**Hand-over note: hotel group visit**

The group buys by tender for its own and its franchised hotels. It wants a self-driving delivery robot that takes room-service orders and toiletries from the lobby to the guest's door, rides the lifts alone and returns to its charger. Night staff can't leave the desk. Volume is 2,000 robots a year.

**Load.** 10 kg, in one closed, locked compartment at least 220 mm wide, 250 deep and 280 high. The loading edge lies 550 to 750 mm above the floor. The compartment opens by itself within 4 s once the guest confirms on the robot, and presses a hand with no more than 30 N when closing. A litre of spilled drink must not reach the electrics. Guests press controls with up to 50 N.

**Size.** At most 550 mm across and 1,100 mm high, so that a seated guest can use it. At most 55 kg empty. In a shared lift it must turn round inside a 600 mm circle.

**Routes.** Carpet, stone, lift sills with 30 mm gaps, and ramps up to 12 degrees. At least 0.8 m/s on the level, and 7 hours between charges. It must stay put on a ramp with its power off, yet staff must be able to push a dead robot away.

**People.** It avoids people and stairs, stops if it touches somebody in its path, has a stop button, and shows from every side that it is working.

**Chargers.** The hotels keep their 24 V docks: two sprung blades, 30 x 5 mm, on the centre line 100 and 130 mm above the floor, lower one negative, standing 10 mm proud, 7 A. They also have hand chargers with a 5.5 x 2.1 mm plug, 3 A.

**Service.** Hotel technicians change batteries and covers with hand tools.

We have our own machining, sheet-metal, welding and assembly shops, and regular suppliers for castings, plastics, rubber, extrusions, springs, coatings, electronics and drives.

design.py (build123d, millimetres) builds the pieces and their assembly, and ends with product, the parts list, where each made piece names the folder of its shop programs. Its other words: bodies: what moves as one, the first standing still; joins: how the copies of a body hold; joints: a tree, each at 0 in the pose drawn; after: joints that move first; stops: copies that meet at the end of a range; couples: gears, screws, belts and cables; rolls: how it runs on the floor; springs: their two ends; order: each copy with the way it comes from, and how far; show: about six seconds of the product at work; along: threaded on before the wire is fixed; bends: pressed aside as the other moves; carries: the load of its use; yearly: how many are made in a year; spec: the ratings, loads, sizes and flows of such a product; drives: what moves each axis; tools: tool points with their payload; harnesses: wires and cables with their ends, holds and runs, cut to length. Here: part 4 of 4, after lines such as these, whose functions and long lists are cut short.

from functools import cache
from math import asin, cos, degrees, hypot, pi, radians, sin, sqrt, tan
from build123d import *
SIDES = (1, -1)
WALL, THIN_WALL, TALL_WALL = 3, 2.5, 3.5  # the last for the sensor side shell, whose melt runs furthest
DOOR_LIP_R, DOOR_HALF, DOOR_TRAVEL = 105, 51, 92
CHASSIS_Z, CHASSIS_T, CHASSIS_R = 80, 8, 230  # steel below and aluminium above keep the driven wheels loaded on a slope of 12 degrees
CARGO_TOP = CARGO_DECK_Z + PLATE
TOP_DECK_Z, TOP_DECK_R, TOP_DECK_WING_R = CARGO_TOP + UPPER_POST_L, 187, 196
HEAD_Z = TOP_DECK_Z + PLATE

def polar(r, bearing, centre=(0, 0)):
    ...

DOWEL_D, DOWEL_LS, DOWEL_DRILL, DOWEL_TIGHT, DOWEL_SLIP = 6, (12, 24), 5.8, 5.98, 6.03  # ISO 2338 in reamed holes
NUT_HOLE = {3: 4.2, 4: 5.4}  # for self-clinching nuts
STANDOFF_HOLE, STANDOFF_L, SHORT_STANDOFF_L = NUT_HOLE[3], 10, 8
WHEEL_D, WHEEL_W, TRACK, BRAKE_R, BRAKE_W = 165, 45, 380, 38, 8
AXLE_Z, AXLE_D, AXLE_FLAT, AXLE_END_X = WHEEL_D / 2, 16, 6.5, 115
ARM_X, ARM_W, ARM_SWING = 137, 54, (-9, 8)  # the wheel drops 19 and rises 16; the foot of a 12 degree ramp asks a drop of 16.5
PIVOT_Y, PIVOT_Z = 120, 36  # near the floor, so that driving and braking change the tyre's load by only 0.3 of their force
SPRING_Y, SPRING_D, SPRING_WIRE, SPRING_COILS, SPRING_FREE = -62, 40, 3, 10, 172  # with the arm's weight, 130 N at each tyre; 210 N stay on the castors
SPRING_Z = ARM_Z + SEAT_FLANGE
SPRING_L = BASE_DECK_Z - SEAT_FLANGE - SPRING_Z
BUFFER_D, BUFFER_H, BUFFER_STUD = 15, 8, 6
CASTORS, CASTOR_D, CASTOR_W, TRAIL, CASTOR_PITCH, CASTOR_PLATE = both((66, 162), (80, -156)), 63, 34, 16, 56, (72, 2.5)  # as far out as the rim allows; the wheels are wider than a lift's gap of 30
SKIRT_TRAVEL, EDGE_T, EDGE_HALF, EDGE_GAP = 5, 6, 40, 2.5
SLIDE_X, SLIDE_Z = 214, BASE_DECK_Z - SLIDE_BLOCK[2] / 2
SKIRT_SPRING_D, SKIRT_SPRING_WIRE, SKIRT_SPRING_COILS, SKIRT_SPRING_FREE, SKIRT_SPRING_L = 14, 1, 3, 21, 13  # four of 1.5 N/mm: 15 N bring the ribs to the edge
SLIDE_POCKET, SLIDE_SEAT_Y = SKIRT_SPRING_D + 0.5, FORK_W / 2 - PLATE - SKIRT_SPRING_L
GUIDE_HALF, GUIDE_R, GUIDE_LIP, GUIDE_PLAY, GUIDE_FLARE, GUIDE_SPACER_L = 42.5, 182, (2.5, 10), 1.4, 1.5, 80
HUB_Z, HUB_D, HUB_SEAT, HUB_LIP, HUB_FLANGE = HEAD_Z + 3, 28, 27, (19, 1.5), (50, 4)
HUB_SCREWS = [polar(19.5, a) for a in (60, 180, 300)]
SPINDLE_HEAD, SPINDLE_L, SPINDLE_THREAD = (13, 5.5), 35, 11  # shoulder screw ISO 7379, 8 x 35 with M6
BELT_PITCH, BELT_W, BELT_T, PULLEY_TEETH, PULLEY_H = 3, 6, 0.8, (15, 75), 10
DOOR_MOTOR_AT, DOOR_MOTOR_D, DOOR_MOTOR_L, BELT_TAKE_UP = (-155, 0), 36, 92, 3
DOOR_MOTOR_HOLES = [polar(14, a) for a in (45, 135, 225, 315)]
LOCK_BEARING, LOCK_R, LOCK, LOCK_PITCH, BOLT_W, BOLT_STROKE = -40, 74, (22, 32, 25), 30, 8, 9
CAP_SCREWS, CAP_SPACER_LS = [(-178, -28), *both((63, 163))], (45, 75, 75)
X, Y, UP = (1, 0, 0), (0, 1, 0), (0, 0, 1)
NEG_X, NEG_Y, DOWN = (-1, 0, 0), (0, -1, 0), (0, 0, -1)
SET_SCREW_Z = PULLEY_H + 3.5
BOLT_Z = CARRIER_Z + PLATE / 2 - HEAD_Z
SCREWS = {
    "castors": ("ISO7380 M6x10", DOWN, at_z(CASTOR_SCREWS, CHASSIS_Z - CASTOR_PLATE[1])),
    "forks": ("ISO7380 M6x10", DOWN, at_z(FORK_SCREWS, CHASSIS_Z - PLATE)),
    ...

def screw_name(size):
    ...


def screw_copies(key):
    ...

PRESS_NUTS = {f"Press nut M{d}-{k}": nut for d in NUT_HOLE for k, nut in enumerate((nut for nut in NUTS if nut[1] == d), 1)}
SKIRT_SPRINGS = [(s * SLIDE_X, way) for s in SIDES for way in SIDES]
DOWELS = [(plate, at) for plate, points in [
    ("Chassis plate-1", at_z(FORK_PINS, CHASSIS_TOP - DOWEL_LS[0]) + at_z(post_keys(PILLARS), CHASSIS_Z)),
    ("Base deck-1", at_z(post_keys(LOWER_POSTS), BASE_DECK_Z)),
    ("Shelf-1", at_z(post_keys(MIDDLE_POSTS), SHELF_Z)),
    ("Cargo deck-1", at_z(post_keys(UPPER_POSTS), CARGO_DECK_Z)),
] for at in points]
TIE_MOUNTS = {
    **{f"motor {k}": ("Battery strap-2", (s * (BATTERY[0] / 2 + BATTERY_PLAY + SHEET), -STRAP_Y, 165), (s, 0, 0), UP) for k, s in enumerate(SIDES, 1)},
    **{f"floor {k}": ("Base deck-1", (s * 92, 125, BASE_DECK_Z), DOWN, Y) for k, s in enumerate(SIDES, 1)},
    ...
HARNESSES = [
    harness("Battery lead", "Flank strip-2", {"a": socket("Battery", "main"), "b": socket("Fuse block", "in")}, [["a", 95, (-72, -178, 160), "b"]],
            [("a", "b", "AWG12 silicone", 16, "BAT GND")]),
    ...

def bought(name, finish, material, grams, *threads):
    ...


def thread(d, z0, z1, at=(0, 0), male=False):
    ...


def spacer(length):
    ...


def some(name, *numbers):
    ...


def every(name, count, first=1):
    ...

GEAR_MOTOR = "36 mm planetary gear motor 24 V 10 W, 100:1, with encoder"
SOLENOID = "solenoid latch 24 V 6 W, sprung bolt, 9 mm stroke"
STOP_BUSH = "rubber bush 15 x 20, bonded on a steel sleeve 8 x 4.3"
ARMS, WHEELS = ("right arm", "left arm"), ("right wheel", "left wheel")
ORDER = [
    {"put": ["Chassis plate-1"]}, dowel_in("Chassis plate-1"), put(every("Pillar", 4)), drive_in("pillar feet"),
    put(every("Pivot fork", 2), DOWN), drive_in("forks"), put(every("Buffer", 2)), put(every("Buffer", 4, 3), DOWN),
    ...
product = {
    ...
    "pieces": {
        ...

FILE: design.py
        "Door motor": bought(GEAR_MOTOR, "steel", "steel", 340, *(thread(3, 0, -7, at) for at in DOOR_MOTOR_HOLES)),
        "Door motor shaft": bought(GEAR_MOTOR, "steel", "steel", 8),
        "Motor pulley": bought("timing pulley HTD 3M, 15 teeth, bore 6", "aluminium", "aluminium", 6,
                               {"male": False, "d": 3, "pitch": 0.5, "from": [-7, 0, SET_SCREW_Z], "to": [-3, 0, SET_SCREW_Z]}),
        "Door pulley": bought("timing pulley HTD 3M, 75 teeth, bore 28, three M4", "aluminium", "aluminium", 90, *(thread(4, PULLEY_H, 0, at) for at in HUB_SCREWS)),
        "Belt": bought("timing belt HTD 450-3M-6", "black rubber", "rubber CR", 7),
        "Lock": bought(SOLENOID, "zinc steel", "steel", 85),
        "Lock bolt": bought(SOLENOID, "steel", "steel", 12),
        "Bearing inner ring": {"bought": "BEARING 608"},
        "Bearing outer ring": {"bought": "BEARING 608"},
        "Bush": bought("flanged polymer bush 10 x 12 x 6", "dark grey plastic", "PA6", 0.5),
        "Buffer": bought("rubber buffer 15 x 8 with stud M4", "black rubber", "rubber NR", 4, thread(4, 0, -BUFFER_STUD, male=True)),
        "Door stop": bought(STOP_BUSH, "black rubber", "rubber NR", 3),
        "Door stop core": bought(STOP_BUSH, "zinc steel", "steel", 5.6),
        "Grommet": bought("rubber grommet 20 x 24 for 3 mm sheet", "black rubber", "rubber EPDM", 2),
        "Base grommet": bought("rubber grommet 20 x 24 for 4 mm sheet", "black rubber", "rubber EPDM", 2),
        "Shell socket": bought("rubber grommet 6.8 x 10 for 3 mm sheet", "black rubber", "rubber EPDM", 0.5),
        "Peg socket": bought("rubber grommet 3.2 x 6 for 3 mm sheet", "black rubber", "rubber EPDM", 0.3),
        "Foam pad": bought("self-adhesive foam strip 100 x 20 x 5", "black rubber", "foam", 1.5),
        "Battery pad": bought("self-adhesive foam pad 30 x 10 x 5, faced with PE slip film", "black rubber", "foam", 0.3),
        "Cap stud": bought("flat-head shoulder screw, shoulder 5 x 3.2, thread M4", "zinc steel", "steel", 2, thread(4, 0, -6, male=True)),
        "Dowel": {"bought": f"ISO2338 {DOWEL_D}x{DOWEL_LS[0]}"},
        "Long dowel": {"bought": f"ISO2338 {DOWEL_D}x{DOWEL_LS[1]}"},
        "Contact sleeve": bought("brass spacer 7 x 4.3 x 5", "nickel", "brass", 1),
        "Spacer ring": bought("steel spacer 12 x 8.2 x 3", "steel", "steel", 1.4),
        "Spindle": bought("shoulder screw ISO 7379, shoulder 8 x 35, thread M6", "blackened steel", "steel", 21, thread(6, SPINDLE_L, SPINDLE_L + SPINDLE_THREAD, male=True)),
        "Tie mount": bought("self-adhesive cable tie mount 19 x 19", "white plastic", "PA6", 1),
        "Guide spacer": spacer(GUIDE_SPACER_L),
        "Short cap spacer": spacer(CAP_SPACER_LS[0]),
        "Long cap spacer": spacer(CAP_SPACER_LS[1]),
        "Standoff": {"bought": f"STANDOFF M3x{STANDOFF_L}"},
        "Insert": {"bought": "INSERT M4x8"},
        "Pin clip": {"bought": "DIN6799 8"},
        "Spindle nut": {"bought": "ISO7040 M6"},
        "Spindle washer": {"bought": "ISO7089 M6"},
        "Tub washer": {"bought": "NYLON M4"},  # seals the tub's screw holes against spills
        "Short standoff": {"bought": f"STANDOFF M3x{SHORT_STANDOFF_L}"},
        **{f"Press nut M{d}": {"bought": f"CLINCH M{d}"} for d in NUT_HOLE},
        **{screw_name(size): {"bought": size} for size, _, _ in SCREWS.values()},  # machine screws are ordered with a nylon locking patch
    },
    "bodies": {
        "frame": ["Chassis plate-1"],
        **{name: [f"Arm-{k}", f"Axle pad-{k}", f"Axle clamp-{k}", f"Wheel stator-{k}", f"Spring seat-{k}", *some("Bush", 2 * k - 1, 2 * k),
                  *some("Long dowel", 2 * k - 1, 2 * k), *screw_copies(f"clamp {k}"), *screw_copies(f"seat {k}")] for k, name in enumerate(ARMS, 1)},
        **{name: [f"Wheel rotor-{k}", f"Tyre-{k}"] for k, name in enumerate(WHEELS, 1)},
        **{f"castor {part} {k}": [f"Castor {part}-{k}"] for k in range(1, 5) for part in ("fork", "wheel")},
        "skirt": ["Door side skirt-1", "Sensor side skirt-1", *every("Skirt hanger", 2), *some("Pivot pin", 3, 4), *some("Pin clip", 3, 4),
                  *screw_copies("skirt 1"), *screw_copies("skirt 2")],
        "door": ["Door-1", "Door carrier-1", "Door hub-1", "Door pulley-1", *every("Bearing outer ring", 2), *screw_copies("hub"), *screw_copies("door")],
        "door motor shaft": ["Door motor shaft-1", "Motor pulley-1", *screw_copies("motor pulley")],
        "lock bolt": ["Lock bolt-1"],
    },
    "joins": [
        *([f"Bush-{k}", f"Arm-{(k + 1) // 2}", "press"] for k in range(1, 5)),  # sold oversize for H7 and drawn as fitted
        *([f"Standoff-{k}", "Base deck-1" if k <= 8 else "Top deck-1", "press"] for k in range(1, 13)),  # clinched: the sheet flows into a groove
        *([name, "Top deck-1", "press"] for name in every("Short standoff", 4)),  # clinched
        *([name, nut[0], "press"] for name, nut in PRESS_NUTS.items()),  # clinched
        *([name, "Door hub-1", "press"] for name in every("Bearing outer ring", 2)),
        *([f"Dowel-{k}", plate, "press"] for k, (plate, _) in enumerate(DOWELS, 1)),
        *([f"Long dowel-{k}", f"Axle pad-{(k + 1) // 2}", "press"] for k in range(1, 5)),
        *(["Door side shell-1", name, "press"] for name in every("Shell socket", 2)),
        *([name, "Cap-1", "press"] for name in every("Insert", 3)),  # knurled and melted in
        *([f"Flank strip-{(k + 2) // 3}", f"Peg socket-{k}", "press"] for k in range(1, 7)),  # the peg's bead also catches in the rubber
        *([f"Tie mount-{k}", mount[0], "glue"] for k, mount in enumerate(TIE_MOUNTS.values(), 1)),
        *([f"{pad}-{k}", f"{strap}-{k}", "glue"] for pad, strap in (("Battery pad", "Battery strap"), ("Foam pad", "Screen strap")) for k in (1, 2)),
        ["Screen gasket-1", "Screen-1", "glue"],
        ["LED strip-1", "LED hoop-1", "glue"],
        *([name, "Chassis plate-1", "glue"] for name in every("Safety edge", 2)),
    ],
    "joints": [
        *({"name": arm, "type": "hinge", "on": "frame", "moves": arm, "at": (s * ARM_X, PIVOT_Y, PIVOT_Z), "axis": NEG_X, "range": list(ARM_SWING)}
          for arm, s in zip(ARMS, SIDES)),
        *({"name": wheel, "type": "hinge", "on": arm, "moves": wheel, "at": (s * TRACK / 2, 0, AXLE_Z), "axis": NEG_X} for wheel, arm, s in zip(WHEELS, ARMS, SIDES)),
        *({"name": f"castor swivel {k}", "type": "hinge", "on": "frame", "moves": f"castor fork {k}", "at": (x, y, CHASSIS_Z - 10), "axis": UP} for k, (x, y) in enumerate(CASTORS, 1)),
        *({"name": f"castor wheel {k}", "type": "hinge", "on": f"castor fork {k}", "moves": f"castor wheel {k}", "at": (x, y - TRAIL, CASTOR_D / 2), "axis": NEG_X}
          for k, (x, y) in enumerate(CASTORS, 1)),
        {"name": "bumper", "type": "slide", "on": "frame", "moves": "skirt", "at": (SLIDE_X, 0, SLIDE_Z), "axis": Y, "range": [-SKIRT_TRAVEL, SKIRT_TRAVEL]},
        {"name": "lock", "type": "slide", "on": "frame", "moves": "lock bolt", "at": (*polar(LOCK_R, LOCK_BEARING), HEAD_Z + BOLT_Z), "axis": (*polar(-1, LOCK_BEARING), 0),
         "range": [0, BOLT_STROKE]},
        {"name": "door", "type": "hinge", "on": "frame", "moves": "door", "at": (0, 0, HUB_Z + HUB_SEAT / 2), "axis": UP, "range": [0, DOOR_TRAVEL], "after": {"lock": BOLT_STROKE}},
        {"name": "door motor", "type": "hinge", "on": "frame", "moves": "door motor shaft", "at": (*DOOR_MOTOR_AT, TOP_DECK_Z), "axis": UP},
    ],
    "stops": [
        *({"joint": arm, "at": ARM_SWING[0], "between": [f"Axle clamp-{k}", f"Buffer-{k}"]} for k, arm in enumerate(ARMS, 1)),
        *({"joint": arm, "at": ARM_SWING[1], "between": [f"Arm-{k}", f"Buffer-{k + 2}"]} for k, arm in enumerate(ARMS, 1)),
        *({"joint": "bumper", "at": s * SKIRT_TRAVEL, "between": ["Skirt hanger-1", "Slide block-1"]} for s in SIDES),
        *({"joint": "door", "at": end, "between": ["Door carrier-1", f"Door stop-{k}"]} for k, end in enumerate((0, DOOR_TRAVEL), 1)),
        *({"joint": "lock", "at": end, "between": ["Lock bolt-1", "Lock-1"]} for end in (0, BOLT_STROKE)),
    ],
    "couples": [{"follows": "door motor", "drive": "door", "between": ["Motor pulley-1", "Door pulley-1"], "belt": "Belt-1"}],  # 75:15 by its teeth
    "springs": [
        *({"copy": f"Spring-{k}", "from": [arm, (s * ARM_X, SPRING_Y, SPRING_Z)], "to": ["frame", (s * ARM_X, SPRING_Y, SPRING_Z + SPRING_L)]}
          for k, (arm, s) in enumerate(zip(ARMS, SIDES), 1)),
        *({"copy": f"Skirt spring-{k}", "from": ["frame", (x, way * SLIDE_SEAT_Y, SLIDE_Z)], "to": ["skirt", (x, way * (SLIDE_SEAT_Y + SKIRT_SPRING_L), SLIDE_Z)]}
          for k, (x, way) in enumerate(SKIRT_SPRINGS, 1)),
    ],
    "bends": [["Safety edge-1", "Sensor side skirt-1"], ["Safety edge-2", "Door side skirt-1"]],
    "rolls": {"along": Y, "wheels": [*([wheel, f"Tyre-{k}"] for k, wheel in enumerate(WHEELS, 1)), *([f"castor wheel {k}", f"Castor wheel-{k}"] for k in range(1, 5))]},
    "drives": [
        *({"joint": wheel, "by": [f"Wheel stator-{k}", f"Wheel rotor-{k}"], "rated": 8, "peak": 15, "speed": 1200, "brake": True} for k, wheel in enumerate(WHEELS, 1)),
        {"joint": "door", "by": ["Door motor-1", "Door motor shaft-1"], "rated": 2, "peak": 4, "speed": 36},  # 30 rpm over 5:1; the driver limits the current
        {"joint": "lock", "by": ["Lock-1", "Lock bolt-1"], "rated": 3, "peak": 6, "speed": 100},
    ],
    "tools": [{"on": "Tub-1", "at": (0, 0, CARGO_TOP + WALL), "payload_kg": 10}],
    "carries": [{"on": ["Tub-1"], "newtons": 100}],
    "harnesses": HARNESSES,
    "order": ORDER,
    "show": [
        {"light": True, "seconds": 0.3},
        {"move": {"roll": 400}, "seconds": 1.5},
        {"move": {"lock": BOLT_STROKE}, "seconds": 0.2},
        {"move": {"door": DOOR_TRAVEL}, "seconds": 2.6},
        {"light": True, "seconds": 0.8},
        {"move": {"door": 0}, "seconds": 2.6},
        {"move": {"lock": 0}, "seconds": 0.2},
        {"move": {"roll": 700}, "seconds": 1.2},
    ],
    "spec": {"size": [500, 500, 970], "grams": 48000, "volts": 24, "run_hours": 7,
             "loads": [{"joint": wheel, "newton_metres": 6.5} for wheel in WHEELS]},  # laden, speeding up on a slope of 12 degrees
}
